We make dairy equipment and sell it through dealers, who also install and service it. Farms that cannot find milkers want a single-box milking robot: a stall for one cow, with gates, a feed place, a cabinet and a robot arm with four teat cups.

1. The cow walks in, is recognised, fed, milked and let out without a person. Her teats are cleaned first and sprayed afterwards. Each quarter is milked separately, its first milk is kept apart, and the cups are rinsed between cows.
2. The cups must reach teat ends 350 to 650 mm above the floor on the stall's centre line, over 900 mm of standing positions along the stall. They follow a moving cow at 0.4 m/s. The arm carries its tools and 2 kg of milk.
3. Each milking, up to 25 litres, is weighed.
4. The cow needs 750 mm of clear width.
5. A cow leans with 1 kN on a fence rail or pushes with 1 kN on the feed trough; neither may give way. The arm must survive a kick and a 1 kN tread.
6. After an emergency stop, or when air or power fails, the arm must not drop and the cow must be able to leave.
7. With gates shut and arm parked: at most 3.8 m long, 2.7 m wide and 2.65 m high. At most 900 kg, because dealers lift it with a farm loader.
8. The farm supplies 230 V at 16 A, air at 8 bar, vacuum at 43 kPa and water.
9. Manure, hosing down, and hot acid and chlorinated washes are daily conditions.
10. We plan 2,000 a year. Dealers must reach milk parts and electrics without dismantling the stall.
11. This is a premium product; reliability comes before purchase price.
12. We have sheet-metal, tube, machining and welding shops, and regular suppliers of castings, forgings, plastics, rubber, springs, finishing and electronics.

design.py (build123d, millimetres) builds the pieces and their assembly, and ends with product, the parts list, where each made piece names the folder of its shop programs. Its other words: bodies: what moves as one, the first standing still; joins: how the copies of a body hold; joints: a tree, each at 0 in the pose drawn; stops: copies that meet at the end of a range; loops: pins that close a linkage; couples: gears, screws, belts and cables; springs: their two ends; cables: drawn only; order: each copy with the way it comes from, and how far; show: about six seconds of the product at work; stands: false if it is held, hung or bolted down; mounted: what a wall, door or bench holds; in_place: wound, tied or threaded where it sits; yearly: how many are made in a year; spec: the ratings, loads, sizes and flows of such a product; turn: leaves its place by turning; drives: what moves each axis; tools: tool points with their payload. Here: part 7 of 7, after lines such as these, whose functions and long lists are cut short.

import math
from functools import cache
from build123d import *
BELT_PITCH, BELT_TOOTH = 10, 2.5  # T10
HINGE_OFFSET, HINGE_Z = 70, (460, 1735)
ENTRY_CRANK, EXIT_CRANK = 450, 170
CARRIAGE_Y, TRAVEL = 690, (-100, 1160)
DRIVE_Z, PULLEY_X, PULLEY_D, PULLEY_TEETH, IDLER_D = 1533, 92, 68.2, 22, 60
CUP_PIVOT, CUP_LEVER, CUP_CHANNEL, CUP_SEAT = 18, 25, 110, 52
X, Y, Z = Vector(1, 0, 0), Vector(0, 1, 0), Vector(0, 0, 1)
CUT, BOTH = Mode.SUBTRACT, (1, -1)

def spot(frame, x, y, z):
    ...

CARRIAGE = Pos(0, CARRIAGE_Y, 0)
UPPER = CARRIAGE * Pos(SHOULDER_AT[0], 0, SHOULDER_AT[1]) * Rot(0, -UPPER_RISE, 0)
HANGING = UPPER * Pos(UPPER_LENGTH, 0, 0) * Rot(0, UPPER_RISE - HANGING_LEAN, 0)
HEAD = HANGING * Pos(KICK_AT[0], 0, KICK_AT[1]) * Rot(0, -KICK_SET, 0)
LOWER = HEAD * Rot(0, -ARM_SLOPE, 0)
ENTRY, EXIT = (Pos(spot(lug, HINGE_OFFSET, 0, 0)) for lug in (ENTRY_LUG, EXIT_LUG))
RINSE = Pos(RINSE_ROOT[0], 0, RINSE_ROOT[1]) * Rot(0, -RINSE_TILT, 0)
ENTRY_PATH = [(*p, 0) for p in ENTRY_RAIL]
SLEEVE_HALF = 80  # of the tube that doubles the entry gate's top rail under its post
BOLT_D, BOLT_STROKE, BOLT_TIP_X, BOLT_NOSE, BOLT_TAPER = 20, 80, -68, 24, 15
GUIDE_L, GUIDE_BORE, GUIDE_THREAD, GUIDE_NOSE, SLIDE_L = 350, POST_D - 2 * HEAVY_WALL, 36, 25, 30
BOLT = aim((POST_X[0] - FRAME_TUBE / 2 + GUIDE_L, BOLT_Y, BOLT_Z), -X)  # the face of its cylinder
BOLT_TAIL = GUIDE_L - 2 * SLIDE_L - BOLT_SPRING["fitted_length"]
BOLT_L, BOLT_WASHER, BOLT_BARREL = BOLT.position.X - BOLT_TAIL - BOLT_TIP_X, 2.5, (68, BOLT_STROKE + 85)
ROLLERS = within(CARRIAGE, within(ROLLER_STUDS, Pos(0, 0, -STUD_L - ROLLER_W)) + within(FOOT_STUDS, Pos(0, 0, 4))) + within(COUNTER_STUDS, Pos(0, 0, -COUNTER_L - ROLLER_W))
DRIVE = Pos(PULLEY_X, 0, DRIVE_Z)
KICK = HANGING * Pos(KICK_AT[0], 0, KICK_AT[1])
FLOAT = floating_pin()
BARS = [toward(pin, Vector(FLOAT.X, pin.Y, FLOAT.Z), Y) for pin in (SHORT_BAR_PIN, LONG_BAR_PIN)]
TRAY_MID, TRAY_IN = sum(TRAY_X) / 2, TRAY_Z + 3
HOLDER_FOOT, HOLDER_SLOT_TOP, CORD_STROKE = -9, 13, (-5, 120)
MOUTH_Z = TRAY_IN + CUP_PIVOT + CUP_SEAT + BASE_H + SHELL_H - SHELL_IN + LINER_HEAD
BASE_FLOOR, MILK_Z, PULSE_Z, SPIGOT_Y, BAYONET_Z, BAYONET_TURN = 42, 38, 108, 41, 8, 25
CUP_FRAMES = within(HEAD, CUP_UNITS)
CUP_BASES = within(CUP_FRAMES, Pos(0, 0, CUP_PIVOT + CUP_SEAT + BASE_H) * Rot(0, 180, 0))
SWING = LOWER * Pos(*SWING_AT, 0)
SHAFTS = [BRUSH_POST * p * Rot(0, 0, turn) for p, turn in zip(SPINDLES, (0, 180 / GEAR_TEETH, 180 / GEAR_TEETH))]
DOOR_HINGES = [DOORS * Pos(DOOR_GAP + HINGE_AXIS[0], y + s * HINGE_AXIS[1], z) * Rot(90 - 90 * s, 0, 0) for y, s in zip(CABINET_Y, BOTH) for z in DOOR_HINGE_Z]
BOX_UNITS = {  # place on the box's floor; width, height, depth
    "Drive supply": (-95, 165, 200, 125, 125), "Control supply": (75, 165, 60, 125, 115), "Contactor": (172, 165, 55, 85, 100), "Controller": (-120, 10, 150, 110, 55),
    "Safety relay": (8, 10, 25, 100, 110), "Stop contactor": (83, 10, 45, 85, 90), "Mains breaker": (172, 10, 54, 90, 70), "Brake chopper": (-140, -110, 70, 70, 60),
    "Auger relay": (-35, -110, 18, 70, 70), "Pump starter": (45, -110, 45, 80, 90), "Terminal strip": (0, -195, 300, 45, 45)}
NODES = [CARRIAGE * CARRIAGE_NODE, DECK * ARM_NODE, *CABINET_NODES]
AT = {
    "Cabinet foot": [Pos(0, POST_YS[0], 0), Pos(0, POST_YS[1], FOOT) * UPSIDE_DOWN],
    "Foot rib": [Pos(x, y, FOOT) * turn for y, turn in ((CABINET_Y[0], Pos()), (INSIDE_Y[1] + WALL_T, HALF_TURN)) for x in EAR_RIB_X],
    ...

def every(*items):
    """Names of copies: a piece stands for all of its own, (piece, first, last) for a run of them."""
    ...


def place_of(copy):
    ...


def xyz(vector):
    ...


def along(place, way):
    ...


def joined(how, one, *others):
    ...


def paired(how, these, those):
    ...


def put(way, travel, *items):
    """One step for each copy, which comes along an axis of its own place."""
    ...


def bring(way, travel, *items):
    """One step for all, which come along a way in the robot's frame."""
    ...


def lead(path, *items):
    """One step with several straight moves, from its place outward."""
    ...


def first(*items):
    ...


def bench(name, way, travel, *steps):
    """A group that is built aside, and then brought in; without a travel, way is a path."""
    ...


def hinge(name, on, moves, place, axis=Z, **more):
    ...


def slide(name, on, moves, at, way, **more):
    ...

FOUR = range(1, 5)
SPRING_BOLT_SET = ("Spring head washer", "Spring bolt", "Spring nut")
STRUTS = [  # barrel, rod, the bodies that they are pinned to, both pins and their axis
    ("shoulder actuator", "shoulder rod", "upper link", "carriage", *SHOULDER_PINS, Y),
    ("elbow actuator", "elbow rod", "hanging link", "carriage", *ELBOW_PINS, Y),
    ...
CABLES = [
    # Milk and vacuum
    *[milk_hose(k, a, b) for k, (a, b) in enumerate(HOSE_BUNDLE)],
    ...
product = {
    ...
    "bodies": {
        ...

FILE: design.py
        "upper link": every(
            "Pivot bearing inner ring", "Link side", "Link box", "Link bar", "Link boss", "Link deck", "Link lug", "Pivot pin", "Pivot screw", ("Head washer", 4),
            ("Head washer", 6), ("Rod bolt", 4), ("Bar bolt", 1), ("Nut washer", 4), ("Nut washer", 6), ("Pin nut", 4), ("Pin nut", 6)),
        "hanging link": every(
            ("Axle tube", 2), ("Chain grommet", 2), ("Small grommet", 2), ("Pivot bearing outer ring", 3, 4), "Hanging channel", "Bar lug", "Upper stay", "Lower stay",
            "Trunnion lug", "Kick cheek", "Spring bar", "Spring lug", "Kick stop", "Kick buffer", "Sensor tab", "Kick sensor", "Sensor nut", "Outrigger", "Hose hanger", "Shield bracket", "Tube plug", "Hose sleeve",
            ("Small pin", 1, 4), ("Pin screw", 1, 8), ("Head washer", 7), ("Bar bolt", 2), ("Nut washer", 7), ("Pin nut", 7), *[(piece, 1, 2) for piece in SPRING_BOLT_SET],
            "Brush rinser", "Brush shield", "Shield screw", "Arm cover", "Pod", "Long cover post", "Short cover post", "Stop label", ("Stop button", 1),
            ("Button nut", 1), "Arm cap", ("Plate screw", 7, 12)),
        "elbow actuator": every("Elbow actuator"),
        "elbow rod": every("Elbow actuator rod"),
        "shoulder actuator": every("Shoulder actuator"),
        "shoulder rod": every("Shoulder actuator rod"),
        "short bar": every("Short bar", ("Bar bush", 1, 2), ("Head washer", 5), ("Rod bolt", 5), ("Nut washer", 5), ("Pin nut", 5)),
        "long bar": every(("Bar bush", 3, 4), "Long bar"),
        "balance cylinder": every("Balance cylinder"),
        "balance rod": every("Balance cylinder rod"),
        "lower arm": every(
            ("Clinch nut", 9, 18), ("Small grommet", 3, 5), ("Node gasket", 2), ("Node cover", 2), ("Node socket", 5, 8), ("Socket nut", 5, 8), ("Node plug", 4, 7),
            ("Node board", 2), ("Board screw", 5, 8), ("Unit screw", 43, 44), "Kick tube", "Kick lever", "Arm rail", "Stop plate", "Arm floor", "Swing bracket", "Swing post",
            "Hood clip", "Arm post", "Head tray", "Tray bow", "Tray front", "Bulkhead", "Nose post", "Bridge", "Head post", ("Bush", 1, 2), "Floor trim",
            "Shut-off valve", "Foremilk cup", "Float", "Foremilk lid", "Milk sensor", "Vacuum buffer", ("Deck screw", 1, 14), "Cord cylinder", "Cup channel", "Channel pin",
            "Cord cylinder nut", ("Sheave", 5, 8), "Channel nut", "Laser riser", "Laser screw", "Lead splitter", "Vent valve",
            "Channel screw", "Laser", "Pulsator", ("Deck screw", 15, 16), "Spray nozzle", "Nozzle nut", "Hub screw", "Hub nut", ("Eye screw", 1),
            *[(piece, 3, 4) for piece in SPRING_BOLT_SET], "Arm hood", "Head hood", "Nose", "Hood washer", "Hood screw"),
        **{f"cord rod {k}": every(("Cord cylinder rod", k), ("Sheave", k), ("Sheave pin", k)) for k in FOUR},
        "holder 1": every(("Cup holder", 1), ("Lever pin", 1)),
        "tilt cylinder 1": every(("Tilt cylinder", 1)),
        "tilt rod 1": every(("Tilt cylinder rod", 1)),
        "holder 2": every(("Cup holder", 2), ("Lever pin", 2)),
        "tilt cylinder 2": every(("Tilt cylinder", 2)),
        "tilt rod 2": every(("Tilt cylinder rod", 2)),
        "holder 3": every(("Cup holder", 3), ("Lever pin", 3)),
        "tilt cylinder 3": every(("Tilt cylinder", 3)),
        "tilt rod 3": every(("Tilt cylinder rod", 3)),
        "holder 4": every(("Cup holder", 4), ("Lever pin", 4)),
        "tilt cylinder 4": every(("Tilt cylinder", 4)),
        "tilt rod 4": every(("Tilt cylinder rod", 4)),
        "brush arm": every(
            ("Bush", 3, 4), "Swing hub", "Swing arm", "Swing crank", "Brush post", "Brush rod", "Cartridge", "Brush bearing outer ring", "Cartridge screw", "Brush motor",
            ("Unit screw", 49, 52), "Gear cover", ("Panel screw", 17, 20), ("Eye screw", 2)),
        "brush 1": every(("Brush bearing inner ring", 1, 2), ("Brush shaft", 1), ("Brush gear", 1), ("Gear pin", 1), ("Brush spacer", 1), ("Brush", 1), ("Brush pin", 1)),
        "brush 2": every(("Brush bearing inner ring", 3, 4), ("Brush shaft", 2), ("Brush gear", 2), ("Gear pin", 2), ("Brush spacer", 2), ("Brush", 2), ("Brush pin", 2)),
        "brush drive": every("Brush motor shaft", ("Brush gear", 3), ("Gear pin", 3)),
        "swing cylinder": every("Swing cylinder"),
        "swing rod": every("Swing cylinder rod"),
        "gas spring 1": every(("Gas spring", 1)),
        "gas spring 2": every(("Gas spring", 2)),
        "spring rod 1": every(("Gas spring rod", 1)),
        "spring rod 2": every(("Gas spring rod", 2)),
        **{f"cup {k}": every(("Cup shell", k), ("Liner", k), ("Cup base", k)) for k in FOUR},
        "narrow door": every("Narrow door", ("Door bracket", 1, 2), ("Door strike", 1), "Screen", ("Rear unit screw", 3, 6), ("Cable clip", 3)),
        "wide door": every(("Rivet nut", 7, 9), ("Door bracket", 3, 4), ("Door strike", 2), "Wide door", "Door strip", ("Cover screw", 19, 21)),
        "entry gate": every(("Bush", 5, 6), "Entry loop", "Entry rail", ("Hinge tube", 1), "Entry sleeve", "Entry post", ("Gate screw", 2)),
        "exit gate": every(
            ("Bush", 7, 8), ("Rivet nut", 18, 29), ("Hinge tube", 2), "Exit rail", "Exit top rail", "Exit stile", "Trough hanger", "Trough shelf", "Inner shelf rib", "Outer shelf rib", "Exit post",
            "Stile plug", "Hanger plug", "Blind", ("Cover screw", 24, 31), "Trough", "Bowl plate", "Trough post", "Trough plate", "Tag reader", "Reader screw", "Trough screw",
            ("Cover screw", 43), ("Rivet nut", 53), ("Short cable sleeve", 4, 6), ("Gate screw", 4)),
        "entry cylinder": every("Entry cylinder"),
        "entry rod": every("Entry cylinder rod"),
        "exit cylinder": every("Exit cylinder"),
        "exit rod": every("Exit cylinder rod"),
        "gate bolt": every("Gate bolt", ("Nut washer", 8), ("Bolt bush", 2), "Bolt cylinder rod"),
    },
    "joins": [
        *joined("weld", "Cabinet foot-1", ("Cabinet post", 1), ("Cabinet post", 3), "Rear sheet", ("Foot rib", 1, 2)), *joined("weld", "Rear sheet-1", ("Foot rib", 1, 2)),
        *joined("weld", "Cabinet foot-2", ("Cabinet post", 2), ("Cabinet post", 4), "Front sheet", ("Foot rib", 3, 4)), *joined("weld", "Front sheet-1", ("Foot rib", 3, 4)),
        *joined("weld", "Cabinet post-1", ("Short rail", 1, 2), ("Long rail", 1), "Wall rail", "Rear sheet", "Cow sheet", "Roof", ("Belt lug", 2)),
        *joined("weld", "Cabinet post-2", ("Short rail", 3, 4), ("Long rail", 1), "Wall rail", "Cow sheet", "Front sheet", "Roof"),
        *joined("weld", "Cabinet post-3", ("Short rail", 1, 2), ("Long rail", 2), "Back rail", "Rear sheet", "Sill", ("Long rail", 3), "Roof"),
        *joined("weld", "Cabinet post-4", ("Short rail", 3, 4), ("Long rail", 2), "Back rail", ("Long rail", 3), "Front sheet", "Roof"),
        *joined("weld", "Short rail-1", ("Long rail", 1, 2), "Rear sheet"), *joined("weld", "Short rail-2", "Wall rail", "Rear sheet", "Roof"),
        *joined("weld", "Short rail-3", ("Long rail", 1, 2), "Front sheet"), *joined("weld", "Short rail-4", "Wall rail", "Front sheet", "Roof"),
        *joined("weld", "Long rail-1", "Cow sheet"), *joined("weld", "Long rail-2", "Sill"), *joined("weld", "Back rail-2", "Roof"),
        *joined("weld", "Wall rail-1", "Rail sleeve", "Cow sheet", "Roof"), *joined("weld", "Bolt rail-1", ("Cabinet post", 2), "Bolt guide"),
        *joined("weld", "Long rail-4", ("Cabinet post", 1, 2), "Hopper shelf"), *joined("weld", "Rear cheek-1", "Anchor plate"),
        *joined("weld", "Rear sheet-1", ("Nut plate", 1), "Rear cheek", "Sill", "Cow sheet", "Roof", ("Rib bracket", 4, 6)), *joined("weld", "Rear cheek-1", "Sill", "Roof"),
        *joined("weld", "Sill-1", "Front sheet"), *joined("weld", "Cow sheet-1", "Chute", "Bolt guide", "Front sheet", "Roof"), *joined("weld", "Long rail-3", "Shelf pad"),
        *joined("weld", "Chute-1", "Chute neck"),
        *joined("weld", "Front sheet-1", "Roof"), *joined("weld", "Column foot-1", "Lower column", "Brace", "Knee plate", "Foot gusset"),
        *joined("weld", "Lower column-1", ("Nut plate", 2), "Upper column", "Brace", "Knee plate", "Rinse side", ("Rib bracket", 1)),
        *joined("weld", "Upper column-1", "Column cap", ("Cylinder lug", 1), "Cover strap", ("Belt lug", 1), "Belt web", ("Rib bracket", 2, 3)),
        *joined("weld", "Brace-1", "Knee plate", "Foot gusset", "Rinse side", "Rinse tray"), *joined("weld", "Rinse tray-1", "Rinse cheek"),
        *joined("weld", "Top beam-1", "Arch pad", "Beam sleeve", "Lifting eye", "Ridge rail", "Wall sheet", ("Cylinder lug", 2)),
        *joined("weld", "Wall sheet-1", "Lower beam", "Rib", "Upper fascia", "Lower fascia", "Short fascia"),
        *paired("weld", [("Rib", k) for k in (1, 3, 5)], [("Rib", k) for k in (2, 4, 6)]),
        *joined("weld", "Lower beam-1", "Beam end", ("Guide strip", 1), "Buffer lug"), *joined("weld", "Top beam-1", ("Guide strip", 2)), *joined("glue", "Lower beam-1", "Wear strip"),
        *joined("weld", "Carriage foot-1", "Keeper pad", "Upright", "Foot lug", "Upright gusset"),
        *paired("weld", ["Upright"], ["Upright gusset"]),
        *joined("weld", "Upright-1", "Elbow bar", "Drive plate", ("Axle tube", 1), "Carriage head"), *joined("weld", "Elbow bar-1", ("Upright", 2), "Elbow lug"),
        *joined("weld", "Drive plate-1", ("Upright", 2), "Node plate"), *joined("weld", "Upright-2", ("Axle tube", 1), "Carriage head"),
        *joined("weld", "Link side-1", "Link box", "Link bar", ("Link boss", 1), ("Link boss", 3)), *joined("weld", "Link box-1", ("Link side", 2), "Link deck"),
        *joined("weld", "Link bar-1", ("Link side", 2), "Link deck", "Link lug"), *joined("weld", "Link side-2", ("Link boss", 2), ("Link boss", 4)),
        *joined("weld", "Hanging channel-1", ("Axle tube", 2), "Bar lug", "Upper stay", "Lower stay", "Trunnion lug", "Kick cheek", "Shield bracket"),
        *joined("weld", "Upper stay-1", "Trunnion lug"), *joined("weld", "Lower stay-1", "Trunnion lug"),
        *joined("weld", "Kick cheek-1", "Spring bar", "Kick stop", "Outrigger"), *joined("weld", "Kick cheek-2", "Spring bar", "Kick stop"),
        *joined("weld", "Kick stop-1", "Sensor tab"), *joined("weld", "Spring bar-1", "Spring lug"), *joined("weld", "Outrigger-1", "Hose hanger"), *joined("weld", "Kick tube-1", "Kick lever", "Arm rail"),
        *paired("weld", ["Stop plate"], ["Arm rail"]), *joined("weld", "Arm rail-1", "Arm floor", "Swing bracket", ("Hood clip", 1), ("Hood clip", 3), "Head tray"),
        *joined("weld", "Arm rail-2", "Arm floor", "Swing bracket", ("Hood clip", 2), ("Hood clip", 4), "Head tray"),
        *joined("weld", "Arm floor-1", "Swing bracket", "Arm post"), *joined("weld", "Arm rail-1", "Swing post"),
        *joined("weld", "Head tray-1", "Tray bow", "Tray front", "Bulkhead", "Bridge"),
        *joined("weld", "Tray front-1", "Nose post"), *joined("weld", "Bridge-1", "Head post"), *joined("weld", "Swing hub-1", "Swing arm", "Swing crank"),
        *joined("weld", "Brush post-1", "Swing arm", "Brush rod"), *joined("weld", "Control box-1", "Gland plate", "Box top", "Box rim"), *joined("weld", "Box rim-1", "Gland plate", "Box top"),
        *joined("weld", "Jar shelf-1", "Shelf gusset"),
        *joined("weld", "Post foot-1", ("Fence post", 1)), *joined("weld", "Post foot-2", ("Fence post", 2)),
        *joined("weld", "Fence post-1", "Fence rail", "Sign rail", ("Arch flange", 1), ("Hinge lug", 1, 2)), *joined("weld", "Fence rail-1", ("Fence post", 2)),
        *joined("weld", "Fence rail-2", ("Fence post", 2)), *joined("weld", "Fence rail-3", ("Fence post", 2)), *joined("weld", "Fence rail-4", ("Fence post", 2)),
        *joined("weld", "Fence rail-5", ("Fence post", 2)), *joined("weld", "Sign rail-1", ("Fence post", 2)),
        *joined("weld", "Fence post-2", ("Arch flange", 2), ("Hinge lug", 3, 4)), *joined("weld", "Entry loop-1", "Entry rail", ("Hinge tube", 1), "Entry sleeve"),
        *joined("weld", "Entry sleeve-1", "Entry post"),
        *joined("weld", "Entry rail-1", ("Hinge tube", 1)), *joined("weld", "Entry rail-2", ("Hinge tube", 1)), *joined("weld", "Entry rail-3", ("Hinge tube", 1)),
        *joined("weld", "Entry rail-4", ("Hinge tube", 1)), *joined("weld", "Hinge tube-2", "Exit rail", "Exit top rail"),
        *joined("weld", "Exit rail-1", "Exit stile", "Trough hanger"), *joined("weld", "Exit rail-2", "Exit stile", "Trough hanger"),
        *joined("weld", "Exit rail-3", "Exit stile", "Trough hanger"), *joined("weld", "Exit rail-4", "Exit stile", "Trough hanger"),
        *joined("weld", "Exit top rail-1", "Exit stile", "Trough hanger", "Exit post"), *joined("weld", "Trough hanger-1", "Trough shelf", "Inner shelf rib", "Outer shelf rib"),
        *joined("weld", "Trough shelf-1", "Inner shelf rib", "Outer shelf rib"), *joined("weld", "Bowl plate-1", "Trough post"),
        *joined("weld", "Arch flange-3", "Camera stalk"), *joined("weld", "Camera stalk-1", "Camera plate"),
        *joined("press", "Red panel-1", ("Panel stud", 1, 6)), *joined("press", "Red panel-2", ("Panel stud", 7, 12)),
        *joined("press", "Axle tube-1", ("Pivot bearing outer ring", 1, 2)), *joined("press", "Axle tube-2", ("Pivot bearing outer ring", 3, 4)),
        *paired("press", ["Pivot bearing inner ring"], ["Pivot pin"]),
        *joined("press", "Idler-1", ("Idler bearing outer ring", 1, 2)), *joined("press", "Idler-2", ("Idler bearing outer ring", 3, 4)),
        *joined("press", "Cartridge-1", ("Brush bearing outer ring", 1, 2)), *joined("press", "Cartridge-2", ("Brush bearing outer ring", 3, 4)),
        *joined("glue", "Brush shaft-1", ("Brush bearing inner ring", 1, 2)), *joined("glue", "Brush shaft-2", ("Brush bearing inner ring", 3, 4)),
        *paired("press", ["Gear pin", "Brush pin"], ["Brush shaft", "Brush motor shaft", "Brush shaft"]),
        *joined("press", "Short bar-1", ("Bar bush", 1, 2)), *joined("press", "Long bar-1", ("Bar bush", 3, 4)),
        *joined("press", "Kick tube-1", ("Bush", 1, 2)), *joined("press", "Swing hub-1", ("Bush", 3, 4)),
        *joined("press", "Hinge tube-1", ("Bush", 5, 6)), *joined("press", "Hinge tube-2", ("Bush", 7, 8)),
        *joined("press", "Rear sheet-1", ("Clinch nut", 1, 8)), *joined("press", "Arm floor-1", ("Clinch nut", 9, 10)), *joined("press", "Box rim-1", ("Clinch nut", 19, 26)),
        *[join for k in FOUR for join in joined("press", f"Cup channel-{k}", ("Clinch nut", 2 * k + 9, 2 * k + 10))],
        *paired("press", ["Sheave pin", "Liner", "Jet union"], ["Cord cylinder rod", "Cup base", "Rinse jet"]),
        *paired("press", ["Lever pin", "Liner", "Foremilk lid", "Tube plug", "Hose sleeve", "Earth stud"],
                ["Cup holder", "Cup shell", "Foremilk cup", "Outrigger", "Hose hanger", "Front sheet", "Control box", "Box lid"]),
        *joined("press", "Exit stile-1", "Stile plug"), *joined("press", "Trough hanger-1", "Hanger plug"),
        *joined("clamp", "Belt-1", "Belt clamp"),
        *joined("crimp", "Hopper-1", ("Rivet nut", 1, 4)), *joined("crimp", "Sill-1", ("Rivet nut", 5, 6)), *joined("crimp", "Door strip-1", ("Rivet nut", 7, 9)),
        *paired("crimp", [("Rivet nut", 10, 13)], ["Cover strap", "Cover strap"]), *joined("crimp", "Rinse tray-1", ("Rivet nut", 14, 15)), *joined("crimp", "Sign rail-1", ("Rivet nut", 16, 17)),
        *[join for k in FOUR for join in joined("crimp", f"Exit rail-{k}", ("Rivet nut", 2 * k + 16, 2 * k + 17))],
        *joined("crimp", "Trough-1", ("Rivet nut", 26, 29), ("Rivet nut", 53)), *joined("crimp", "Canopy rim-1", ("Rivet nut", 30, 40)),
        *[join for k, rib in enumerate((1, 3, 5, 2, 4, 6)) for join in joined("crimp", f"Rib-{rib}", ("Rivet nut", 2 * k + 41, 2 * k + 42))],
        *joined("snap", "Roof-1", "Roof grommet", ("Large grommet", 2)), *joined("snap", "Rear sheet-1", "Air grommet", ("Large grommet", 1)),
        *joined("snap", "Back plate-1", "Plate grommet"), *joined("snap", "Top beam-1", "Beam grommet"),
        *joined("snap", "Upright-1", ("Chain grommet", 1), ("Small grommet", 1)), *joined("snap", "Hanging channel-1", ("Chain grommet", 2), ("Small grommet", 2)),
        *joined("snap", "Head tray-1", ("Small grommet", 3, 5)), *joined("snap", "Rear cheek-1", "Edge trim"), *joined("snap", "Arm floor-1", "Floor trim"),
        *paired("press", ["Long cable sleeve", "Short cable sleeve"], ["Arch pad", "Fence post", "Camera plate", "Trough hanger", "Trough", "Trough"]),
        *joined("rests", "Jar pad-1", "Jar"), *paired("clamp", ["Jar clip"], ["Cradle rib"]),
        *paired("glue", ["Door strike"], ["Narrow door", "Wide door"]),
        *joined("glue", "Arm cover-1", "Pod", "Long cover post", ("Short cover post", 1, 2), "Stop label"), *joined("glue", "Arm cap-1", ("Short cover post", 3, 4)),
        *joined("glue", "Narrow door-1", ("Door bracket", 1, 2), ("Cable clip", 3)), *joined("glue", "Rear cheek-1", ("Cable clip", 1, 2)), *joined("glue", "Wide door-1", ("Door bracket", 3, 4)),
        *paired("glue", ["Feed window", "Jar pad"], ["Rear sheet", "Cradle ring"]),
    ],

    "joints": [
        # The three main ranges are the strokes of their drives; the controller keeps the arm off floor, column, wall and fence
        slide("carriage", "frame", "carriage", UPPER.position, Y, range=list(TRAVEL)),
        hinge("shoulder", "carriage", "upper link", UPPER, -Y, range=[-50, 10], after={"carriage": 500, "elbow": 8}),
        hinge("elbow", "upper link", "hanging link", HANGING, -Y, range=[-10, 50], after={"carriage": 500, "shoulder": -35}),
        hinge("kick", "hanging link", "lower arm", KICK, -Y, range=[0, 15], holds_by=["Gas spring-1", "Gas spring rod-1"]),
        hinge("brush swing", "lower arm", "brush arm", SWING, range=[-90, 0], after={"carriage": 500, **{f"tilt {k}": 30 for k in (3, 4, 1, 2)}}),
        *[hinge(name, "brush arm", name, shaft) for name, shaft in zip(("brush 1", "brush 2", "brush drive"), SHAFTS)],
        *[hinge(f"tilt {k}", "lower arm", f"holder {k}", frame * Pos(0, 0, CUP_PIVOT), -X, range=[0, 30], after={"carriage": 500, **({"tilt 3": 30, "tilt 4": 30} if k < 3 else {})})
          for k, frame in zip(FOUR, CUP_FRAMES)],
        *[slide(f"cord {k}", "lower arm", f"cord rod {k}", place.position, along(place, Z), range=list(CORD_STROKE), after={"carriage": 500}) for k, place in zip(FOUR, AT["Cord cylinder"])],
        # Vacuum hangs a cup on the teat while its cord is paid out, and the cord pulls it home; here it moves along its holder's axis
        *[slide(f"lift {k}", f"holder {k}", f"cup {k}", place.position, along(HEAD, Z), range=[0, 2 * CORD_STROKE[1]], comes_out=True, holds_by="load",
                after={"carriage": 500, f"cord {k}": CORD_STROKE[1]})
          for k, place in zip(FOUR, CUP_BASES)],
        hinge("entry gate", "frame", "entry gate", ENTRY * Pos(0, 0, HINGE_Z[0]), range=[-30, 30]),
        hinge("exit gate", "frame", "exit gate", EXIT * Pos(0, 0, HINGE_Z[0]), range=[0, 85], after={"gate bolt": BOLT_STROKE}),
        slide("gate bolt", "frame", "gate bolt", BOLT.position, X, range=[0, BOLT_STROKE]),
        # The doors lean inward and fall shut, where a magnet holds each
        *[hinge(door, "frame", door, place, -Z, range=[0, 108], holds_by="hand") for door, place in zip(("narrow door", "wide door"), DOOR_HINGES[::2])],
        hinge("pulley", "carriage", "pulley", CARRIAGE * DRIVE),
        *[hinge(f"idler {k}", "carriage", f"idler {k}", place) for k, place in enumerate(AT["Idler"], 1)],
        *[hinge(f"roller {k}", "carriage", f"roller {k}", place) for k, place in enumerate(ROLLERS, 1)],
        hinge("short bar", "upper link", "short bar", BARS[0]),
        hinge("long bar", "hanging link", "long bar", BARS[1]),
        *[joint for barrel, rod, on, _, a, b, axis in STRUTS for joint in (hinge(barrel, on, barrel, Pos(a), axis), slide(rod, barrel, rod, b, b - a))],
    ],
    "stops": [
        {"joint": "carriage", "at": TRAVEL[0], "between": ["Upright-2", "Buffer-1"]},
        {"joint": "carriage", "at": TRAVEL[1], "between": ["Upright-1", "Buffer-2"]},
        {"joint": "kick", "at": 0, "between": ["Stop plate-1", "Kick buffer-1"]},
        *[{"joint": f"lift {k}", "at": 0, "between": [f"Cup base-{k}", f"Cup holder-{k}"]} for k in FOUR],
    ],
    "loops": [
        {"between": ["long bar", "short bar"], "at": xyz(FLOAT), "axis": [0, 1, 0]},
        *[{"between": [rod, to], "at": xyz(b), "axis": xyz(axis)} for _, rod, _, to, _, b, axis in STRUTS],
    ],
    "springs": [{"copy": "Bolt spring-1", "from": ["frame", xyz(spot(BOLT, 0, 0, GUIDE_L - SLIDE_L))], "to": ["gate bolt", xyz(spot(BOLT, 0, 0, BOLT_TAIL + SLIDE_L))]}],
    "couples": [
        {"follows": "brush 1", "drive": "brush drive", "ratio": -1, "between": ["Brush gear-1", "Brush gear-3"]},
        {"follows": "brush 2", "drive": "brush 1", "ratio": -1, "between": ["Brush gear-2", "Brush gear-1"]},
        *[{"follows": f"idler {k}", "drive": "carriage", "friction": True, "between": [f"Idler-{k}", "Belt-1"]} for k in (1, 2)],
        {"follows": "pulley", "drive": "carriage", "ratio": 360 / (PULLEY_TEETH * BELT_PITCH), "between": ["Pulley-1", "Belt-1"], "belt": "Belt loop-1"},
        *[{"follows": f"roller {k}", "drive": "carriage", "friction": True, "between": [f"Roller outer ring-{k}", track]}
          for k, track in enumerate(["Ridge rail-1"] * 4 + ["Guide strip-1"] * 2 + ["Guide strip-2"] * 2, 1)],
    ],
    "drives": [
        # The balance cylinder carries the arm: it leaves the shoulder about 165 and the elbow 155 N m at most. The carriage is limited to the belt's tension; the 11 teeth in mesh bear five times that.
        # The arm's air cylinders are rated at 6 bar and peak at 8; those of the gates, which may meet a cow, at 4 and 6.
        {"joint": "carriage", "by": ["Carriage motor-1", "Carriage motor shaft-1"], "rated": 320, "peak": 500, "speed": 500, "brake": True},
        {"joint": "shoulder", "by": ["Shoulder actuator-1", "Shoulder actuator rod-1"], "rated": 500, "peak": 1500, "speed": 40, "brake": True},
        {"joint": "elbow", "by": ["Elbow actuator-1", "Elbow actuator rod-1"], "rated": 450, "peak": 1350, "speed": 45, "brake": True, "with": "shoulder"},
        {"joint": "brush swing", "by": ["Swing cylinder-1", "Swing cylinder rod-1"], "rated": 34, "peak": 45, "speed": 90, "brake": True},
        {"joint": "brush drive", "by": ["Brush motor-1", "Brush motor shaft-1"], "rated": 1, "peak": 2.5, "speed": 1800},
        *[{"joint": f"tilt {k}", "by": [f"Tilt cylinder-{k}", f"Tilt cylinder rod-{k}"], "rated": 2.5, "peak": 3.3, "speed": 90} for k in FOUR],
        *[{"joint": f"cord {k}", "by": [f"Cord cylinder-{k}", f"Cord cylinder rod-{k}"], "rated": 240, "peak": 325, "speed": 300} for k in FOUR],
        {"joint": "entry gate", "by": ["Entry cylinder-1", "Entry cylinder rod-1"], "rated": 255, "peak": 380, "speed": 30},
        {"joint": "exit gate", "by": ["Exit cylinder-1", "Exit cylinder rod-1"], "rated": 70, "peak": 105, "speed": 30},
        {"joint": "gate bolt", "by": ["Bolt cylinder-1", "Bolt cylinder rod-1"], "rated": 1165, "peak": 1750, "speed": 250},
    ],
    "tools": [{"on": "Head tray-1", "at": xyz(spot(HEAD, TRAY_MID, -355, MOUTH_Z)), "payload_kg": 2}],
    "cables": CABLES,
    "order": [
        *bench("cabinet", None, None,
            first(("Cabinet foot", 1)), put(Z, 20, ("Cabinet foot", 2)), put(Y, 20, "Cabinet post"), put(X, 50, ("Short rail", 1)), put(Z, 50, ("Short rail", 2)),
            put(X, 50, ("Short rail", 3)), put(Z, 50, ("Short rail", 4)), put(-X, 50, ("Long rail", 1)), put(X, 50, ("Long rail", 2)), put(X, 50, ("Back rail", 1)),
            put(-Z, 50, ("Back rail", 2)), put(Z, 50, "Wall rail"), put(Z, 50, "Rail sleeve"), put(-Y, 20, "Rear sheet"), put(Y, 20, ("Nut plate", 1)),
            put(X, 20, "Rear cheek"), put(X, 460, "Sill"), put(-X, 20, "Cow sheet"), put(Z, 100, "Chute"), put(Z, 20, "Chute neck"),
            put(X, 50, "Bolt rail"), put(-Z, 60, "Bolt guide"), put(X, 50, ("Long rail", 4)), put(X, 20, "Hopper shelf"), put(Y, 20, "Anchor plate"),
            put(X, 60, ("Long rail", 3)), put(X, 20, "Shelf pad"), put(Y, 20, "Front sheet"), put(Z, 20, "Roof"),
            put(Y, 20, ("Belt lug", 2), ("Rib bracket", 4, 6)), put(-Y, 20, "Foot rib")),
        *put(Z, 15, "Roof grommet"), *put(Z, 15, "Air grommet"), *put(Z, 15, ("Large grommet", 1)), *put(Z, 15, ("Large grommet", 2)), *put(Z, 15, "Edge trim"),
        *put(-Z, 20, ("Earth stud", 1)), *put(Z, 15, ("Earth lug", 1)), *put(Z, 16, ("Earth nut", 1)), *lead([Y * 10, Y * 60], ("Clinch nut", 1)),
        *lead([Y * 10, -X * 60], ("Clinch nut", 2)), *put(Z, 10, ("Clinch nut", 3, 4)), *lead([Y * 10, Y * 60], ("Clinch nut", 5)),
        *lead([Y * 10, Y * 60], ("Clinch nut", 6)), *lead([Y * 10, Y * 60], ("Clinch nut", 7)), *lead([Y * 10, Y * 60], ("Clinch nut", 8)),
        *bench("column", -Y, 330,
            first("Column foot"), put(Z, 20, "Lower column"), put(X, 140, ("Nut plate", 2)), put(Z, 20, "Upper column"), put(Z, 100, "Column cap"),
            put(Y, 300, "Brace"), put(-Y, 30, "Knee plate"), put(-Y, 60, "Foot gusset"), put(-Y, 20, "Rinse side"), put(Y, 240, "Rinse tray"),
            put(Y, 20, "Rinse cheek"), put(-X, 20, ("Cylinder lug", 1)), put(X, 140, "Cover strap"), put(X, 200, "Belt web"), put(Y, 20, ("Belt lug", 1), ("Rib bracket", 1, 3))),
        *put(Z, 40, "Rinse head"), *put(Z, 60, "Rinse jet"), *put(Z, 32, ("Jet nut", 1, 2)), *lead([along(RINSE, Z) * 32, Z * 250, X * 300], ("Jet nut", 3)),
        *put(Z, 32, ("Jet nut", 4)), *lead([along(RINSE, Z) * 16, Z * 250, X * 300], ("Jet union", 3)), *put(Z, 16, ("Jet union", 1, 2), ("Jet union", 4)),
        *bench("wall", -X, 250,
            first("Top beam"), put(-X, 20, "Arch pad"), put(Z, 90, "Beam sleeve"), put(-Y, 20, ("Lifting eye", 1)), put(Y, 20, ("Lifting eye", 2)),
            bring(Z, 20, "Ridge rail"), put(-Z, 20, "Wall sheet"), put(X, 20, "Lower beam"), put(-Y, 20, ("Beam end", 1)), put(X, 90, ("Beam end", 2)),
            bring(-Z, 20, ("Guide strip", 1)), bring(X, 40, ("Guide strip", 2)), put(X, 40, "Rib"), put(-X, 30, "Upper fascia"), put(-X, 30, "Lower fascia", "Short fascia"), put(X, 20, "Buffer lug"),
            put(-X, 20, ("Cylinder lug", 2)), put(Z, 20, ("Rivet nut", 41, 52))),
        *put(Z, 15, ("Beam grommet", 1)), *put(Z, 15, ("Beam grommet", 2)), *put(Z, 15, ("Beam grommet", 3)), *put(-Z, 27, ("Long cable sleeve", 1)),
        *put(-Z, 27, ("Long cable sleeve", 2)), *put(-Z, 27, ("Long cable sleeve", 3)), *put(Z, 28, ("Beam bolt", 1)), *lead([Y * 28, Y * 30], ("Beam bolt", 2)),
        *put(Z, 28, ("Beam bolt", 3, 4)), *put(Z, 98, "Column bolt"), *put(Z, 148, "Cabinet bolt"), *put(Z, 30, "Cabinet nut"), *put(Z, 24, ("Cover screw", 7, 18)),
        *bench("panel 1", -X, 110,
            first(("Red panel", 1)), put(-Z, 20, ("Panel stud", 1, 6))),
        *bench("panel 2", -X, 30,
            first(("Red panel", 2)), put(-Z, 20, ("Panel stud", 7, 12))),
        *put(Z, 16, "Panel nut"),
        *bench("carriage", [Z * 45, X * 400], None,
            first("Carriage foot"), put(X, 80, ("Keeper pad", 1)), put(-X, 80, ("Keeper pad", 2)), put(Y, 50, ("Upright", 1)), put(-Y, 50, "Elbow bar"),
            put(-Y, 50, "Drive plate"), put(Y, 50, ("Upright", 2)), put(Z, 470, ("Axle tube", 1)), put(-X, 20, "Carriage head"), put(X, 20, "Foot lug"),
            put(X, 20, "Elbow lug"), put(X, 110, "Node plate"), put(-Y, 70, "Upright gusset"),
            bench("roller 1", Y, 140,
                first(("Roller stud", 1)), bring(along(place_of("Roller inner ring-1"), -Z), 30, ("Roller inner ring", 1), ("Roller outer ring", 1))),
            bench("roller 2", -Y, 140,
                first(("Roller stud", 2)), bring(along(place_of("Roller inner ring-2"), -Z), 30, ("Roller inner ring", 2), ("Roller outer ring", 2))),
            bench("roller 3", Y, 140,
                first(("Roller stud", 3)), bring(along(place_of("Roller inner ring-3"), -Z), 30, ("Roller inner ring", 3), ("Roller outer ring", 3))),
            bench("roller 4", -Y, 140,
                first(("Roller stud", 4)), bring(along(place_of("Roller inner ring-4"), -Z), 30, ("Roller inner ring", 4), ("Roller outer ring", 4))),
            put(Z, 108, "Roller bolt"), put(Z, 16, ("Roller washer", 1, 4)), put(Z, 13, ("Roller nut", 1, 4)), put(-X, 40, ("Roller spacer", 1)),
            bring(-X, 60, ("Roller inner ring", 5), ("Roller outer ring", 5)), put(Z, 40, ("Foot stud", 1)), put(Z, 28, ("Stud bolt", 1)),
            bench("idler 1", -Z, 20,
                first(("Idler", 1)), bring(-Z, 20, ("Idler bearing inner ring", 1), ("Idler bearing outer ring", 1)), put(Z, 60, ("Idler sleeve", 1)),
                bring(Z, 20, ("Idler bearing inner ring", 2), ("Idler bearing outer ring", 2)), put(Z, 20, ("Idler spacer", 1))),
            bench("idler 2", -Z, 20,
                first(("Idler", 2)), bring(-Z, 20, ("Idler bearing inner ring", 3), ("Idler bearing outer ring", 3)), put(Z, 60, ("Idler sleeve", 2)),
                bring(Z, 20, ("Idler bearing inner ring", 4), ("Idler bearing outer ring", 4)), put(Z, 20, ("Idler spacer", 2))),
            put(Z, 88, "Idler bolt"), put(Z, 30, "Idler nut"),
            bench("carriage drive", X, 110,
                first("Carriage motor", "Carriage motor shaft"), put(-Z, 90, "Pulley"), put(Z, 20, "Pulley screw")),
            put(Z, 24, "Motor screw"), put(Z, 15, ("Chain grommet", 1)), put(Z, 15, ("Small grommet", 1)), put(Z, 20, ("Node gasket", 1)),
            bench("node carriage", along(NODES[0], Z), 60,
                first(("Node cover", 1)), put(Z, 20, ("Node socket", 1, 4)), put(Z, 20, ("Socket nut", 1, 4)), put(-Z, 30, ("Node board", 1)),
                put(Z, 14, ("Board screw", 1, 4))),
            put(Z, 20, ("Unit screw", 41, 42)), put(Z, 12, ("Node plug", 1, 3), ("Socket cap", 1))),
        *[step for k, way in zip((1, 2), BOTH) for step in bench(f"counter-roller {k}", [-X * 16, -Z * 80, Y * 180 * way, X * 150], None,
            first(("Counter stud", k)), bring(-X, 30, ("Roller inner ring", k + 6), ("Roller outer ring", k + 6)), put(Z, 16, ("Roller washer", k + 4)), put(Z, 68, ("Counter bolt", k)))],
        *lead([X * 10.5, -Z * 80], ("Roller nut", 5, 6)),
        *bench("keeper", -Z, 40,
            first("Keeper"), put(Z, 20, ("Roller spacer", 2)), bring(Z, 20, ("Roller inner ring", 6), ("Roller outer ring", 6)), put(Z, 30, ("Foot stud", 2)),
            put(Z, 28, ("Stud bolt", 2))),
        *put(Z, 28, "Keeper bolt"), *put(Z, 20, "Buffer"),
        *[step for k, way in ((1, Y), (2, -Y)) for step in bench(f"belt end {k}", [way * 30, X * 60], None,
            first(("Belt shoe", k)), put(Z, 30, ("Tension bolt", k)), put(-Z, 40, ("Tension nut", 2 * k)))],
        *lead([-Y * 30, X * 40], ("Tension nut", 1)), *lead([Y * 30, X * 40], ("Tension nut", 3)),
        {"put": ["Belt-1", "Belt loop-1"], "in_place": "threaded"}, *bring(X, 30, ("Belt clamp", 1)), *bring(X, 30, ("Belt clamp", 2)), *put(Z, 33, "Clamp screw"),
        *bring(Y, 30, ("Pivot bearing inner ring", 1), ("Pivot bearing outer ring", 1)),
        *bring(-Y, 30, ("Pivot bearing inner ring", 2), ("Pivot bearing outer ring", 2)),
        *bench("upper link", X, 100,
            first(("Link side", 1)), put(-Y, 50, "Link box"), put(-Y, 50, "Link bar"), put(-Z, 50, ("Link side", 2)), put(-X, 120, ("Link boss", 1, 2)),
            put(X, 120, ("Link boss", 3, 4)), put(Z, 20, "Link deck"), put(-Z, 20, "Link lug")),
        *put(Z, 70, ("Pivot pin", 1, 2)), *put(Z, 24, ("Pivot screw", 1, 6)),
        *bench("hanging link", along(place_of("Hanging channel-1"), -Z), 130,
            first("Hanging channel"), put(Z, 480, ("Axle tube", 2)), put(-X, 20, "Bar lug"), put(X, 150, "Upper stay"), put(X, 150, "Lower stay"),
            put(X, 150, "Trunnion lug"), bring(X, 180, ("Kick cheek", 1)), bring(X, 180, ("Kick cheek", 2)), put(X, 60, "Spring bar"), put(X, 50, "Spring lug"),
            put(-X, 60, "Kick stop"), put(-X, 40, "Sensor tab"),
            put(X, 100, "Outrigger"), put(Y, 20, "Hose hanger"), put(-Y, 70, "Shield bracket"), put(Z, 15, ("Chain grommet", 2)),
            put(Z, 20, "Kick buffer"), put(Z, 40, "Kick sensor"), put(Z, 40, "Sensor nut"),
            put(Z, 15, ("Small grommet", 2)), put(Z, 30, "Tube plug"), put(-Z, 30, "Hose sleeve"),
            bring(Y, 30, ("Pivot bearing inner ring", 3), ("Pivot bearing outer ring", 3)),
            bring(-Y, 30, ("Pivot bearing inner ring", 4), ("Pivot bearing outer ring", 4))),
        *put(Z, 60, ("Pivot pin", 3, 4)), *put(Z, 24, ("Pivot screw", 7, 12)), *bring(along(HANGING, X), 940, "Elbow actuator", "Elbow actuator rod"),
        *put(Z, 50, ("Small pin", 1, 2)), *put(Z, 20, ("Pin screw", 1, 4)),
        *bring(along(place_of("Shoulder actuator-1"), -Y), 80, "Shoulder actuator", "Shoulder actuator rod"),
        *bench("short bar", -Z, 60,
            first("Short bar"), put(Z, 20, ("Bar bush", 1)), put(Z, 20, ("Bar bush", 2))),
        *bench("long bar", -Z, 920,
            first("Long bar"), put(Z, 20, ("Bar bush", 3)), put(Z, 20, ("Bar bush", 4))),
        *bring(along(place_of("Balance cylinder-1"), -Y), 110, "Balance cylinder", "Balance cylinder rod"), *put(Z, 15, ("Head washer", 1, 2)),
        *lead([Y * 15, X * 30], ("Head washer", 3)), *lead([-Y * 15, X * 30], ("Head washer", 4)), *lead([Y * 15, Y * 30], ("Head washer", 5)),
        *lead([Y * 15, X * 30], ("Head washer", 6)), *put(Z, 15, ("Head washer", 7)), *put(Z, 61, ("Rod bolt", 1, 2)), *lead([Y * 61, X * 30], ("Rod bolt", 3)),
        *lead([-Y * 61, X * 60], ("Rod bolt", 4)), *lead([Y * 61, X * 60], ("Rod bolt", 5)), *lead([Y * 51, X * 30], ("Bar bolt", 1)), *put(Z, 51, ("Bar bolt", 2)),
        *put(Z, 22, ("Nut washer", 1, 2)), *lead([-Y * 22, X * 30], ("Nut washer", 3)), *lead([Y * 22, X * 30], ("Nut washer", 4)), *put(Z, 22, ("Nut washer", 5, 7)),
        *put(Z, 20, ("Pin nut", 1, 2)), *lead([-Y * 20, X * 30], ("Pin nut", 3)), *lead([Y * 20, X * 30], ("Pin nut", 4)), *put(Z, 20, ("Pin nut", 5, 7)),
        *bench("lower arm", along(HEAD, -Z), 240,
            first("Kick tube"), put(Y, 90, ("Kick lever", 2), ("Kick lever", 1)), put(-Y, 90, ("Kick lever", 3, 4)), put(Y, 50, ("Arm rail", 1)), put(-Y, 50, ("Arm rail", 2)),
            put(Z, 20, "Stop plate"), put(-Z, 20, "Arm floor"), put(-Z, 20, "Swing bracket"), put(Z, 20, "Swing post"), put(Y, 20, "Hood clip"), put(Z, 20, "Arm post"),
            put(-X, 20, "Head tray"), put(-Y, 50, "Tray bow"), put(Y, 20, "Tray front"), put(Z, 200, "Bulkhead"), put(Z, 20, "Nose post"), bring(-X, 120, "Bridge"),
            put(Z, 20, ("Head post", 1)), put(-X, 80, ("Head post", 2)), put(Z, 40, ("Bush", 1, 2)), put(Z, 15, ("Small grommet", 3)),
            put(Z, 15, ("Small grommet", 4)), put(Z, 15, ("Small grommet", 5)), put(Z, 15, "Floor trim"), put(Z, 10, ("Clinch nut", 9, 10)),
            bring(along(HEAD, Z), 120, ("Shut-off valve", 1)), put(Z, 170, ("Shut-off valve", 2, 3)), bring(along(HEAD, Z), 120, ("Shut-off valve", 4)),
            put(Z, 20, "Foremilk cup"), put(Z, 60, "Float"), put(Z, 40, ("Foremilk lid", 1)), put(Z, 40, ("Foremilk lid", 2)), put(Z, 40, ("Foremilk lid", 3)),
            put(Z, 40, ("Foremilk lid", 4)), put(Z, 170, "Milk sensor"), put(Z, 100, "Vacuum buffer"), put(Z, 100, "Lead splitter", "Vent valve"),
            put(Z, 20, ("Deck screw", 1, 14)), put(Z, 20, ("Node gasket", 2)),
            bench("node arm", along(NODES[1], Z), 60,
                first(("Node cover", 2)), put(Z, 20, ("Node socket", 5, 8)), put(Z, 20, ("Socket nut", 5, 8)), put(-Z, 30, ("Node board", 2)),
                put(Z, 14, ("Board screw", 5, 8))),
            put(Z, 20, ("Unit screw", 43, 44)), put(Z, 12, ("Node plug", 4, 7)),
            *[bench(f"cord drive {k}", [along(HEAD, Z) * 68, along(HEAD, Y) * 300], None,
                first(("Cord cylinder", k), ("Cord cylinder rod", k)), put(Z, 70, ("Cord cylinder nut", k)), bring(along(HEAD, -Y), 30, ("Sheave", k)),
                put(Z, 30, ("Sheave pin", k))) for k in FOUR],
            *[bench(f"cup holder {k}", along(HEAD, Z), 200,
                first(("Cup channel", k)), put(Z, 10, ("Clinch nut", 2 * k + 9, 2 * k + 10)),
                bench(f"tilt {k}", along(HEAD, Z), 40,
                    first(("Cup holder", k)), bring(along(place_of(f"Tilt cylinder-{k}"), -X), 40, ("Tilt cylinder", k), ("Tilt cylinder rod", k)),
                    put(Z, 50, ("Lever pin", k)), bring(along(HEAD, -Z), 30, ("Sheave", k + 4))),
                put(Z, 50, ("Channel pin", 2 * k - 1, 2 * k)), put(Z, 15, ("Channel nut", 2 * k - 1, 2 * k))) for k in FOUR],
            put(Z, 16, "Channel screw"), put(Z, 20, "Laser riser"), put(Z, 20, "Laser"), put(Z, 20, "Pulsator"), put(Z, 20, ("Deck screw", 15, 16)),
            put(Z, 48, "Laser screw"), put(Z, 30, "Spray nozzle"), put(Z, 22, "Nozzle nut"),
            bench("brush arm", [along(LOWER, -Z) * 80, -Y * 250], None,
                first("Swing hub"), put(X, 20, "Swing arm"), put(X, 20, "Swing crank"), put(Z, 20, "Brush post"), put(Z, 20, "Brush rod"), put(Z, 40, ("Bush", 3, 4)),
                bench("cartridge 1", along(place_of("Cartridge-1"), Z), 20,
                    first(("Cartridge", 1)),
                    bring(along(place_of("Brush bearing inner ring-1"), -Z), 20, ("Brush bearing inner ring", 1), ("Brush bearing outer ring", 1)),
                    bring(along(place_of("Brush bearing inner ring-2"), Z), 20, ("Brush bearing inner ring", 2), ("Brush bearing outer ring", 2))),
                bench("cartridge 2", along(place_of("Cartridge-2"), Z), 20,
                    first(("Cartridge", 2)),
                    bring(along(place_of("Brush bearing inner ring-3"), -Z), 20, ("Brush bearing inner ring", 3), ("Brush bearing outer ring", 3)),
                    bring(along(place_of("Brush bearing inner ring-4"), Z), 20, ("Brush bearing inner ring", 4), ("Brush bearing outer ring", 4))),
                put(Z, 18, "Cartridge screw"), put(Z, 90, "Brush shaft"), bring(along(place_of("Brush motor-1"), Z), 200, "Brush motor", "Brush motor shaft"),
                put(Z, 20, ("Unit screw", 49, 52)), put(-Z, 50, "Brush gear"), put(Z, 90, ("Gear pin", 1)), put(-Z, 100, ("Gear pin", 2)), put(Z, 100, ("Gear pin", 3)),
                put(Z, 130, "Brush spacer"), put(Z, 120, "Brush"), put(Z, 90, ("Brush pin", 1)), put(-Z, 100, ("Brush pin", 2)), put(Z, 50, "Gear cover"),
                put(Z, 16, ("Panel screw", 17, 20))),
            put(Z, 85, "Hub screw"), put(Z, 15, "Hub nut"), bring(along(place_of("Swing cylinder-1"), -Z), 30, "Swing cylinder", "Swing cylinder rod"),
            put(Z, 28, ("Eye screw", 1, 2))),
        *put(Z, 50, ("Small pin", 3, 4)), *put(Z, 20, ("Pin screw", 5, 8)), *bring(along(HANGING, X), 80, ("Gas spring", 1), ("Gas spring rod", 1)),
        *bring(along(HANGING, X), 80, ("Gas spring", 2), ("Gas spring rod", 2)),
        *[step for k in FOUR for piece, travel in zip(SPRING_BOLT_SET, (5, 40, 15)) for step in lead([along(place_of(f"{piece}-{k}"), Z) * travel, along(HANGING, X) * 80], (piece, k))],
        *put(-X, 140, "Brush rinser"),
        *bring(along(HANGING, X), 120, "Brush shield"), *put(Z, 20, "Shield screw"),
        *[step for k, place, way in zip(FOUR, CUP_BASES, (-X * 80, Z * 40, X * 30, X * 30)) for step in bench(f"teat cup {k}", [along(HEAD, Z) * 40, way], None,
            first(("Cup shell", k)), put(-Z, 190, ("Liner", k)),
            [{**put(Z, 30, ("Cup base", k))[0], "turn": {"at": xyz(place.position), "axis": xyz(along(place, -Z)), "angle": BAYONET_TURN}}])],
        *lead([along(place_of("Arm hood-1"), Z) * 110, Z * 100], "Arm hood"), *put(Y, 430, "Head hood"), *put(Z, 170, "Nose"), *put(Z, 20, "Hood washer"),
        *put(Z, 20, "Hood screw"),
        *bench("arm cover", along(place_of("Arm cover-1"), Z), 290,
            first("Arm cover"), put(Z, 30, "Pod"), put(-Z, 110, "Long cover post"), put(-Z, 90, ("Short cover post", 1, 2)), put(Z, 30, "Stop label"),
            put(Z, 80, ("Stop button", 1)), put(Z, 50, ("Button nut", 1))),
        *bench("arm cap", along(place_of("Arm cap-1"), Z), 260,
            first("Arm cap"), put(Y, 60, ("Short cover post", 3, 4))),
        *put(Z, 24, ("Plate screw", 7, 12)),
        *bench("hopper", [Z * 10, X * 1200], None,
            first("Hopper"), put(Z, 20, ("Rivet nut", 1, 4))),
        *put(X, 200, "Feed dispenser"), *put(Z, 28, "Hopper screw"),
        *put(-Z, GUIDE_L + 10, ("Bolt bush", 1)), *put(-Z, GUIDE_L, "Bolt spring"),
        *bench("gate bolt", X, 450,
            first("Bolt cylinder", "Bolt cylinder rod"), put(Z, 30, ("Nut washer", 8)), put(Z, 30, "Gate bolt"), put(Z, BOLT_L + 10, ("Bolt bush", 2))),
        *bench("back plate", X, 460,
            first("Back plate"),
            bench("control box", X, 20,
                first("Control box"), put(-Y, 20, "Gland plate", "Box top"), put(Z, 20, "Box rim"), put(Z, 10, ("Clinch nut", 19, 26)), put(-Z, 20, ("Earth stud", 2)),
                put(Z, 15, ("Earth lug", 2)), put(Z, 16, ("Earth nut", 2)), put(Z, 20, "Gland", "Mains gland"), put(Z, 15, "Gland nut", "Mains gland nut")),
            put(Z, 15, "Plate grommet"), put(Z, 170, *BOX_UNITS), put(Z, 20, "Dump valve"),
            put(Z, 20, "Valve terminal"), put(Z, 20, "Air service unit"), put(Z, 20, "Balance regulator"), put(Z, 20, "Vacuum gauge"), put(Z, 20, "Sanitary trap"),
            put(Z, 20, "Milk pump", "Check valve"), put(Z, 20, "Milk valves"), put(Z, 20, "Wash valves"), put(Z, 20, "Air tank"),
            put(Z, 20, ("Unit screw", 1, 40)), lead([Y * 35, X * 120], "Main switch"), put(Z, 35, ("Button nut", 3)),
            put(Z, 18, ("Rear unit screw", 1, 2)), put(Z, 20, ("Node gasket", 3)),
            bench("node milk side", along(NODES[2], Z), 60,
                first(("Node cover", 3)), put(Z, 20, ("Node socket", 9, 12)), put(Z, 20, ("Socket nut", 9, 12)),
                put(-Z, 30, ("Node board", 3)), put(Z, 14, ("Board screw", 9, 12))),
            put(Z, 20, ("Unit screw", 45, 46)), put(Z, 20, ("Node gasket", 4)),
            bench("node gates", along(NODES[3], Z), 60,
                first(("Node cover", 4)), put(Z, 20, ("Node socket", 13, 16)), put(Z, 20, ("Socket nut", 13, 16)), put(-Z, 30, ("Node board", 4)),
                put(Z, 14, ("Board screw", 13, 16))),
            put(Z, 20, ("Unit screw", 47, 48)), put(Z, 12, ("Node plug", 8, 14), ("Socket cap", 2))),
        *put(Z, 24, ("Plate screw", 1, 6)),
        *put(Z, 20, "Box gasket"),
        *bench("box lid", X, 30,
            first("Box lid"), put(-Z, 20, ("Earth stud", 3)), put(Z, 15, ("Earth lug", 3)), put(Z, 16, ("Earth nut", 3))),
        *put(Z, 20, "Lid screw"),
        *bring(X, 150, ("Anchor block", 1)), *lead([-Z * 20, X * 150], ("Anchor block", 2)), *put(Z, 58, "Anchor screw"),
        *bench("jar", X, 20,
            first("Cradle ring"), put(Z, 20, "Jar pad"), bring(Z, 60, "Jar", "Jar collar"),
            *[bench(f"cradle rib {k}", along(place_of(f"Cradle rib-{k}"), X), 140, first(("Cradle rib", k)), put(-X, 20, ("Jar clip", k))) for k in FOUR],
            bench("cradle top", Z, 20,
                first("Cradle top"), put(Z, 20, "Load cell"), put(Z, 20, ("Cell screw", 1))),
            put(Z, 18, "Rib screw"), put(Z, 24, ("Plate screw", 13, 16)), put(Z, 12, "Cradle nut"),
            bench("jar shelf", Z, 20,
                first("Jar shelf"), put(Y, 20, ("Shelf gusset", 1)), put(-Y, 20, ("Shelf gusset", 2))),
            put(Z, 20, ("Cell screw", 2))),
        *put(Z, 28, "Shelf screw"),
        *bench("service door", -Y, 40,
            first("Service door"), put(Z, 30, "Latch", "Door lock"), put(Z, 30, "Latch nut")),
        *put(-Z, 1180, "Chute panel"), *put(Z, 16, ("Panel screw", 1, 8)), *put(Y, 740, "Feed window"), *put(Z, 20, "Stop collar"), *put(Z, 100, ("Stop button", 2)),
        *put(Z, 50, ("Button nut", 2)), *put(Z, 20, ("Rivet nut", 5, 6)), *put(Z, 20, "Door catch"), *put(Z, 38, "Catch screw"), *put(Z, 20, ("Cable clip", 1, 2)),
        *bench("narrow door", along(place_of("Narrow door-1"), Z), 100,
            first("Narrow door"), put(-X, 70, ("Door bracket", 1, 2)), put(-Z, 40, ("Door strike", 1)), put(Z, 30, "Screen"), put(Z, 18, ("Rear unit screw", 3, 6)), put(Z, 20, ("Cable clip", 3)),
            put(Z, 28, ("Hinge bolt", 1, 2)), put(-Z, 20, ("Hinge washer", 1, 2)), put(-Z, 70, ("Hinge hook", 1, 2)), put(Z, 22, ("Hinge nut", 1, 2))),
        *bench("wide door", along(place_of("Wide door-1"), Z), 100,
            first("Wide door"), put(-X, 70, ("Door bracket", 3, 4)), put(-Z, 40, ("Door strike", 2)),
            bench("door strip", along(place_of("Door strip-1"), Z), 20,
                first("Door strip"), put(Z, 20, ("Rivet nut", 7, 9))),
            put(Z, 24, ("Cover screw", 19, 21)), put(Z, 28, ("Hinge bolt", 3, 4)), put(-Z, 20, ("Hinge washer", 3, 4)), put(-Z, 70, ("Hinge hook", 3, 4)),
            put(Z, 22, ("Hinge nut", 3, 4))),
        *put(Z, 16, ("Panel screw", 9, 16)), *put(Z, 20, ("Rivet nut", 10, 15)), *put(-Y, 320, "Column cover"), *put(Z, 24, ("Cover screw", 1, 6)),
        *bench("fence", -X, 40,
            first(("Post foot", 1)), put(Z, 20, ("Post foot", 2)), put(Z, 20, ("Fence post", 1)), put(Y, 20, "Fence rail"), put(Y, 20, "Sign rail"),
            put(Y, 120, ("Fence post", 2)), put(X, 20, ("Arch flange", 1, 2)), bring(-Y, 30, ("Hinge lug", 1)), bring(-Y, 30, ("Hinge lug", 2)),
            put(X, 410, ("Hinge lug", 3, 4))),
        *put(Z, 24, ("Flange bolt", 1, 4)), *put(-Z, 12, ("Short cable sleeve", 1, 2)), *put(Z, 20, ("Rivet nut", 16, 17)),
        *put(-X, 20, "Sign"), *put(Z, 24, ("Cover screw", 22, 23)), *put(Y, 80, "Cow sensor"), *put(Z, 63, "Sensor screw"),
        *bench("entry gate", -Y, 60,
            first("Entry loop"), put(-X, ENTRY_CRANK + SLEEVE_HALF, "Entry sleeve"),
            bring((Vector(ENTRY_PATH[1]) - Vector(ENTRY_PATH[2])).normalized(), 60, ("Entry rail", 1)),
            bring((Vector(ENTRY_PATH[1]) - Vector(ENTRY_PATH[2])).normalized(), 60, ("Entry rail", 2)),
            bring((Vector(ENTRY_PATH[1]) - Vector(ENTRY_PATH[2])).normalized(), 60, ("Entry rail", 3)),
            bring((Vector(ENTRY_PATH[1]) - Vector(ENTRY_PATH[2])).normalized(), 60, ("Entry rail", 4)), put(Y, 30, ("Hinge tube", 1)), put(Z, 20, "Entry post"),
            put(Z, 40, ("Bush", 5, 6))),
        *bench("exit gate", [-X * 45, Y * 470], None,
            first(("Hinge tube", 2)), put(Y, 30, "Exit rail"), put(Y, 30, "Exit top rail"), put(X, 30, "Exit stile"), put(X, 700, "Trough hanger"),
            put(Z, 30, "Trough shelf"), put(Y, 30, "Inner shelf rib", "Outer shelf rib"), put(Z, 20, "Exit post"),
            put(Z, 40, ("Bush", 7, 8)), put(Z, 30, "Stile plug"), put(Z, 30, "Hanger plug"), put(-Z, 12, ("Short cable sleeve", 4)),
            put(Z, 20, ("Rivet nut", 18, 25)), put(Y, 490, "Blind"), put(Z, 24, ("Cover screw", 24, 31)),
            bench("trough", Y, 420,
                first("Trough"), bench("bowl plate", Z, 380, first("Bowl plate"), put(Z, 20, "Trough post")), put(Z, 20, ("Rivet nut", 26, 29), ("Rivet nut", 53)),
                put(-Z, 12, ("Short cable sleeve", 5, 6)), put(Z, 20, "Trough plate"), put(Z, 20, "Tag reader"), put(Z, 33, "Reader screw", ("Cover screw", 43))),
            put(Z, 24, "Trough screw")),
        *put(Z, 50, ("Small pin", 5, 8)), *put(Z, 20, ("Pin screw", 9, 16)), *bring(Z, 40, "Entry cylinder", "Entry cylinder rod"),
        *bring(Z, 40, "Exit cylinder", "Exit cylinder rod"), *put(Z, 35, "Gate screw"),
        *bench("camera stalk", -X, 40,
            first(("Arch flange", 3)), bring(-X, 20, "Camera stalk"), put(-X, 20, "Camera plate"), put(-Z, 12, ("Short cable sleeve", 3)), put(-X, 20, "Camera"),
            put(Z, 20, "Camera screw")),
        *put(Z, 24, ("Flange bolt", 5, 6)), *put(Z, 430, "Canopy rim"), *put(Z, 210, ("Leg sleeve", 1)), *put(Z, 100, ("Leg sleeve", 2)), *put(Z, 98, "Leg bolt"),
        *put(Z, 22, "Leg nut"), *put(Z, 20, ("Rivet nut", 30, 40)), *lead([X, Y * 450, X * 20], "Wear strip"), *put(Z, 250, "Canopy"), *put(Z, 24, ("Cover screw", 32, 42)), *put(X, 60, "Hose clamp"),
    ],
    "show": [
        {"move": {"entry gate": 27, "carriage": 750, **{f"tilt {k}": 30 for k in FOUR}}, "seconds": 1},
        {"move": {"shoulder": -38, "elbow": 6, "brush swing": -90}, "seconds": 1.1},
        {"move": {"brush drive": 1080, "carriage": 670}, "seconds": 0.6},
        {"move": {"brush swing": 0}, "seconds": 0.5},
        {"move": {"carriage": 520, **{f"tilt {k}": 0 for k in FOUR}}, "seconds": 0.4},
        {"move": {"shoulder": -28, "elbow": -4}, "seconds": 0.6},
        {"move": {"shoulder": -34, "elbow": 2, **{f"{part} {k}": travel for part, travel in (("cord", 38), ("lift", 76)) for k in FOUR}}, "seconds": 0.6},
        {"move": {f"{part} {k}": 0 for part in ("cord", "lift") for k in FOUR}, "seconds": 0.4},
        {"move": {"shoulder": -14, "elbow": 0, "gate bolt": BOLT_STROKE}, "seconds": 0.6},
        {"move": {"shoulder": 0, "elbow": 0, "carriage": 100, "exit gate": 80}, "seconds": 1.1},
    ],
    "stands": False,
    "mounted": every("Column foot", "Cabinet foot", "Post foot"),
    "spec": {"grams": 750000, "size": [3400, 2450, 2380], "volts": 230},
}
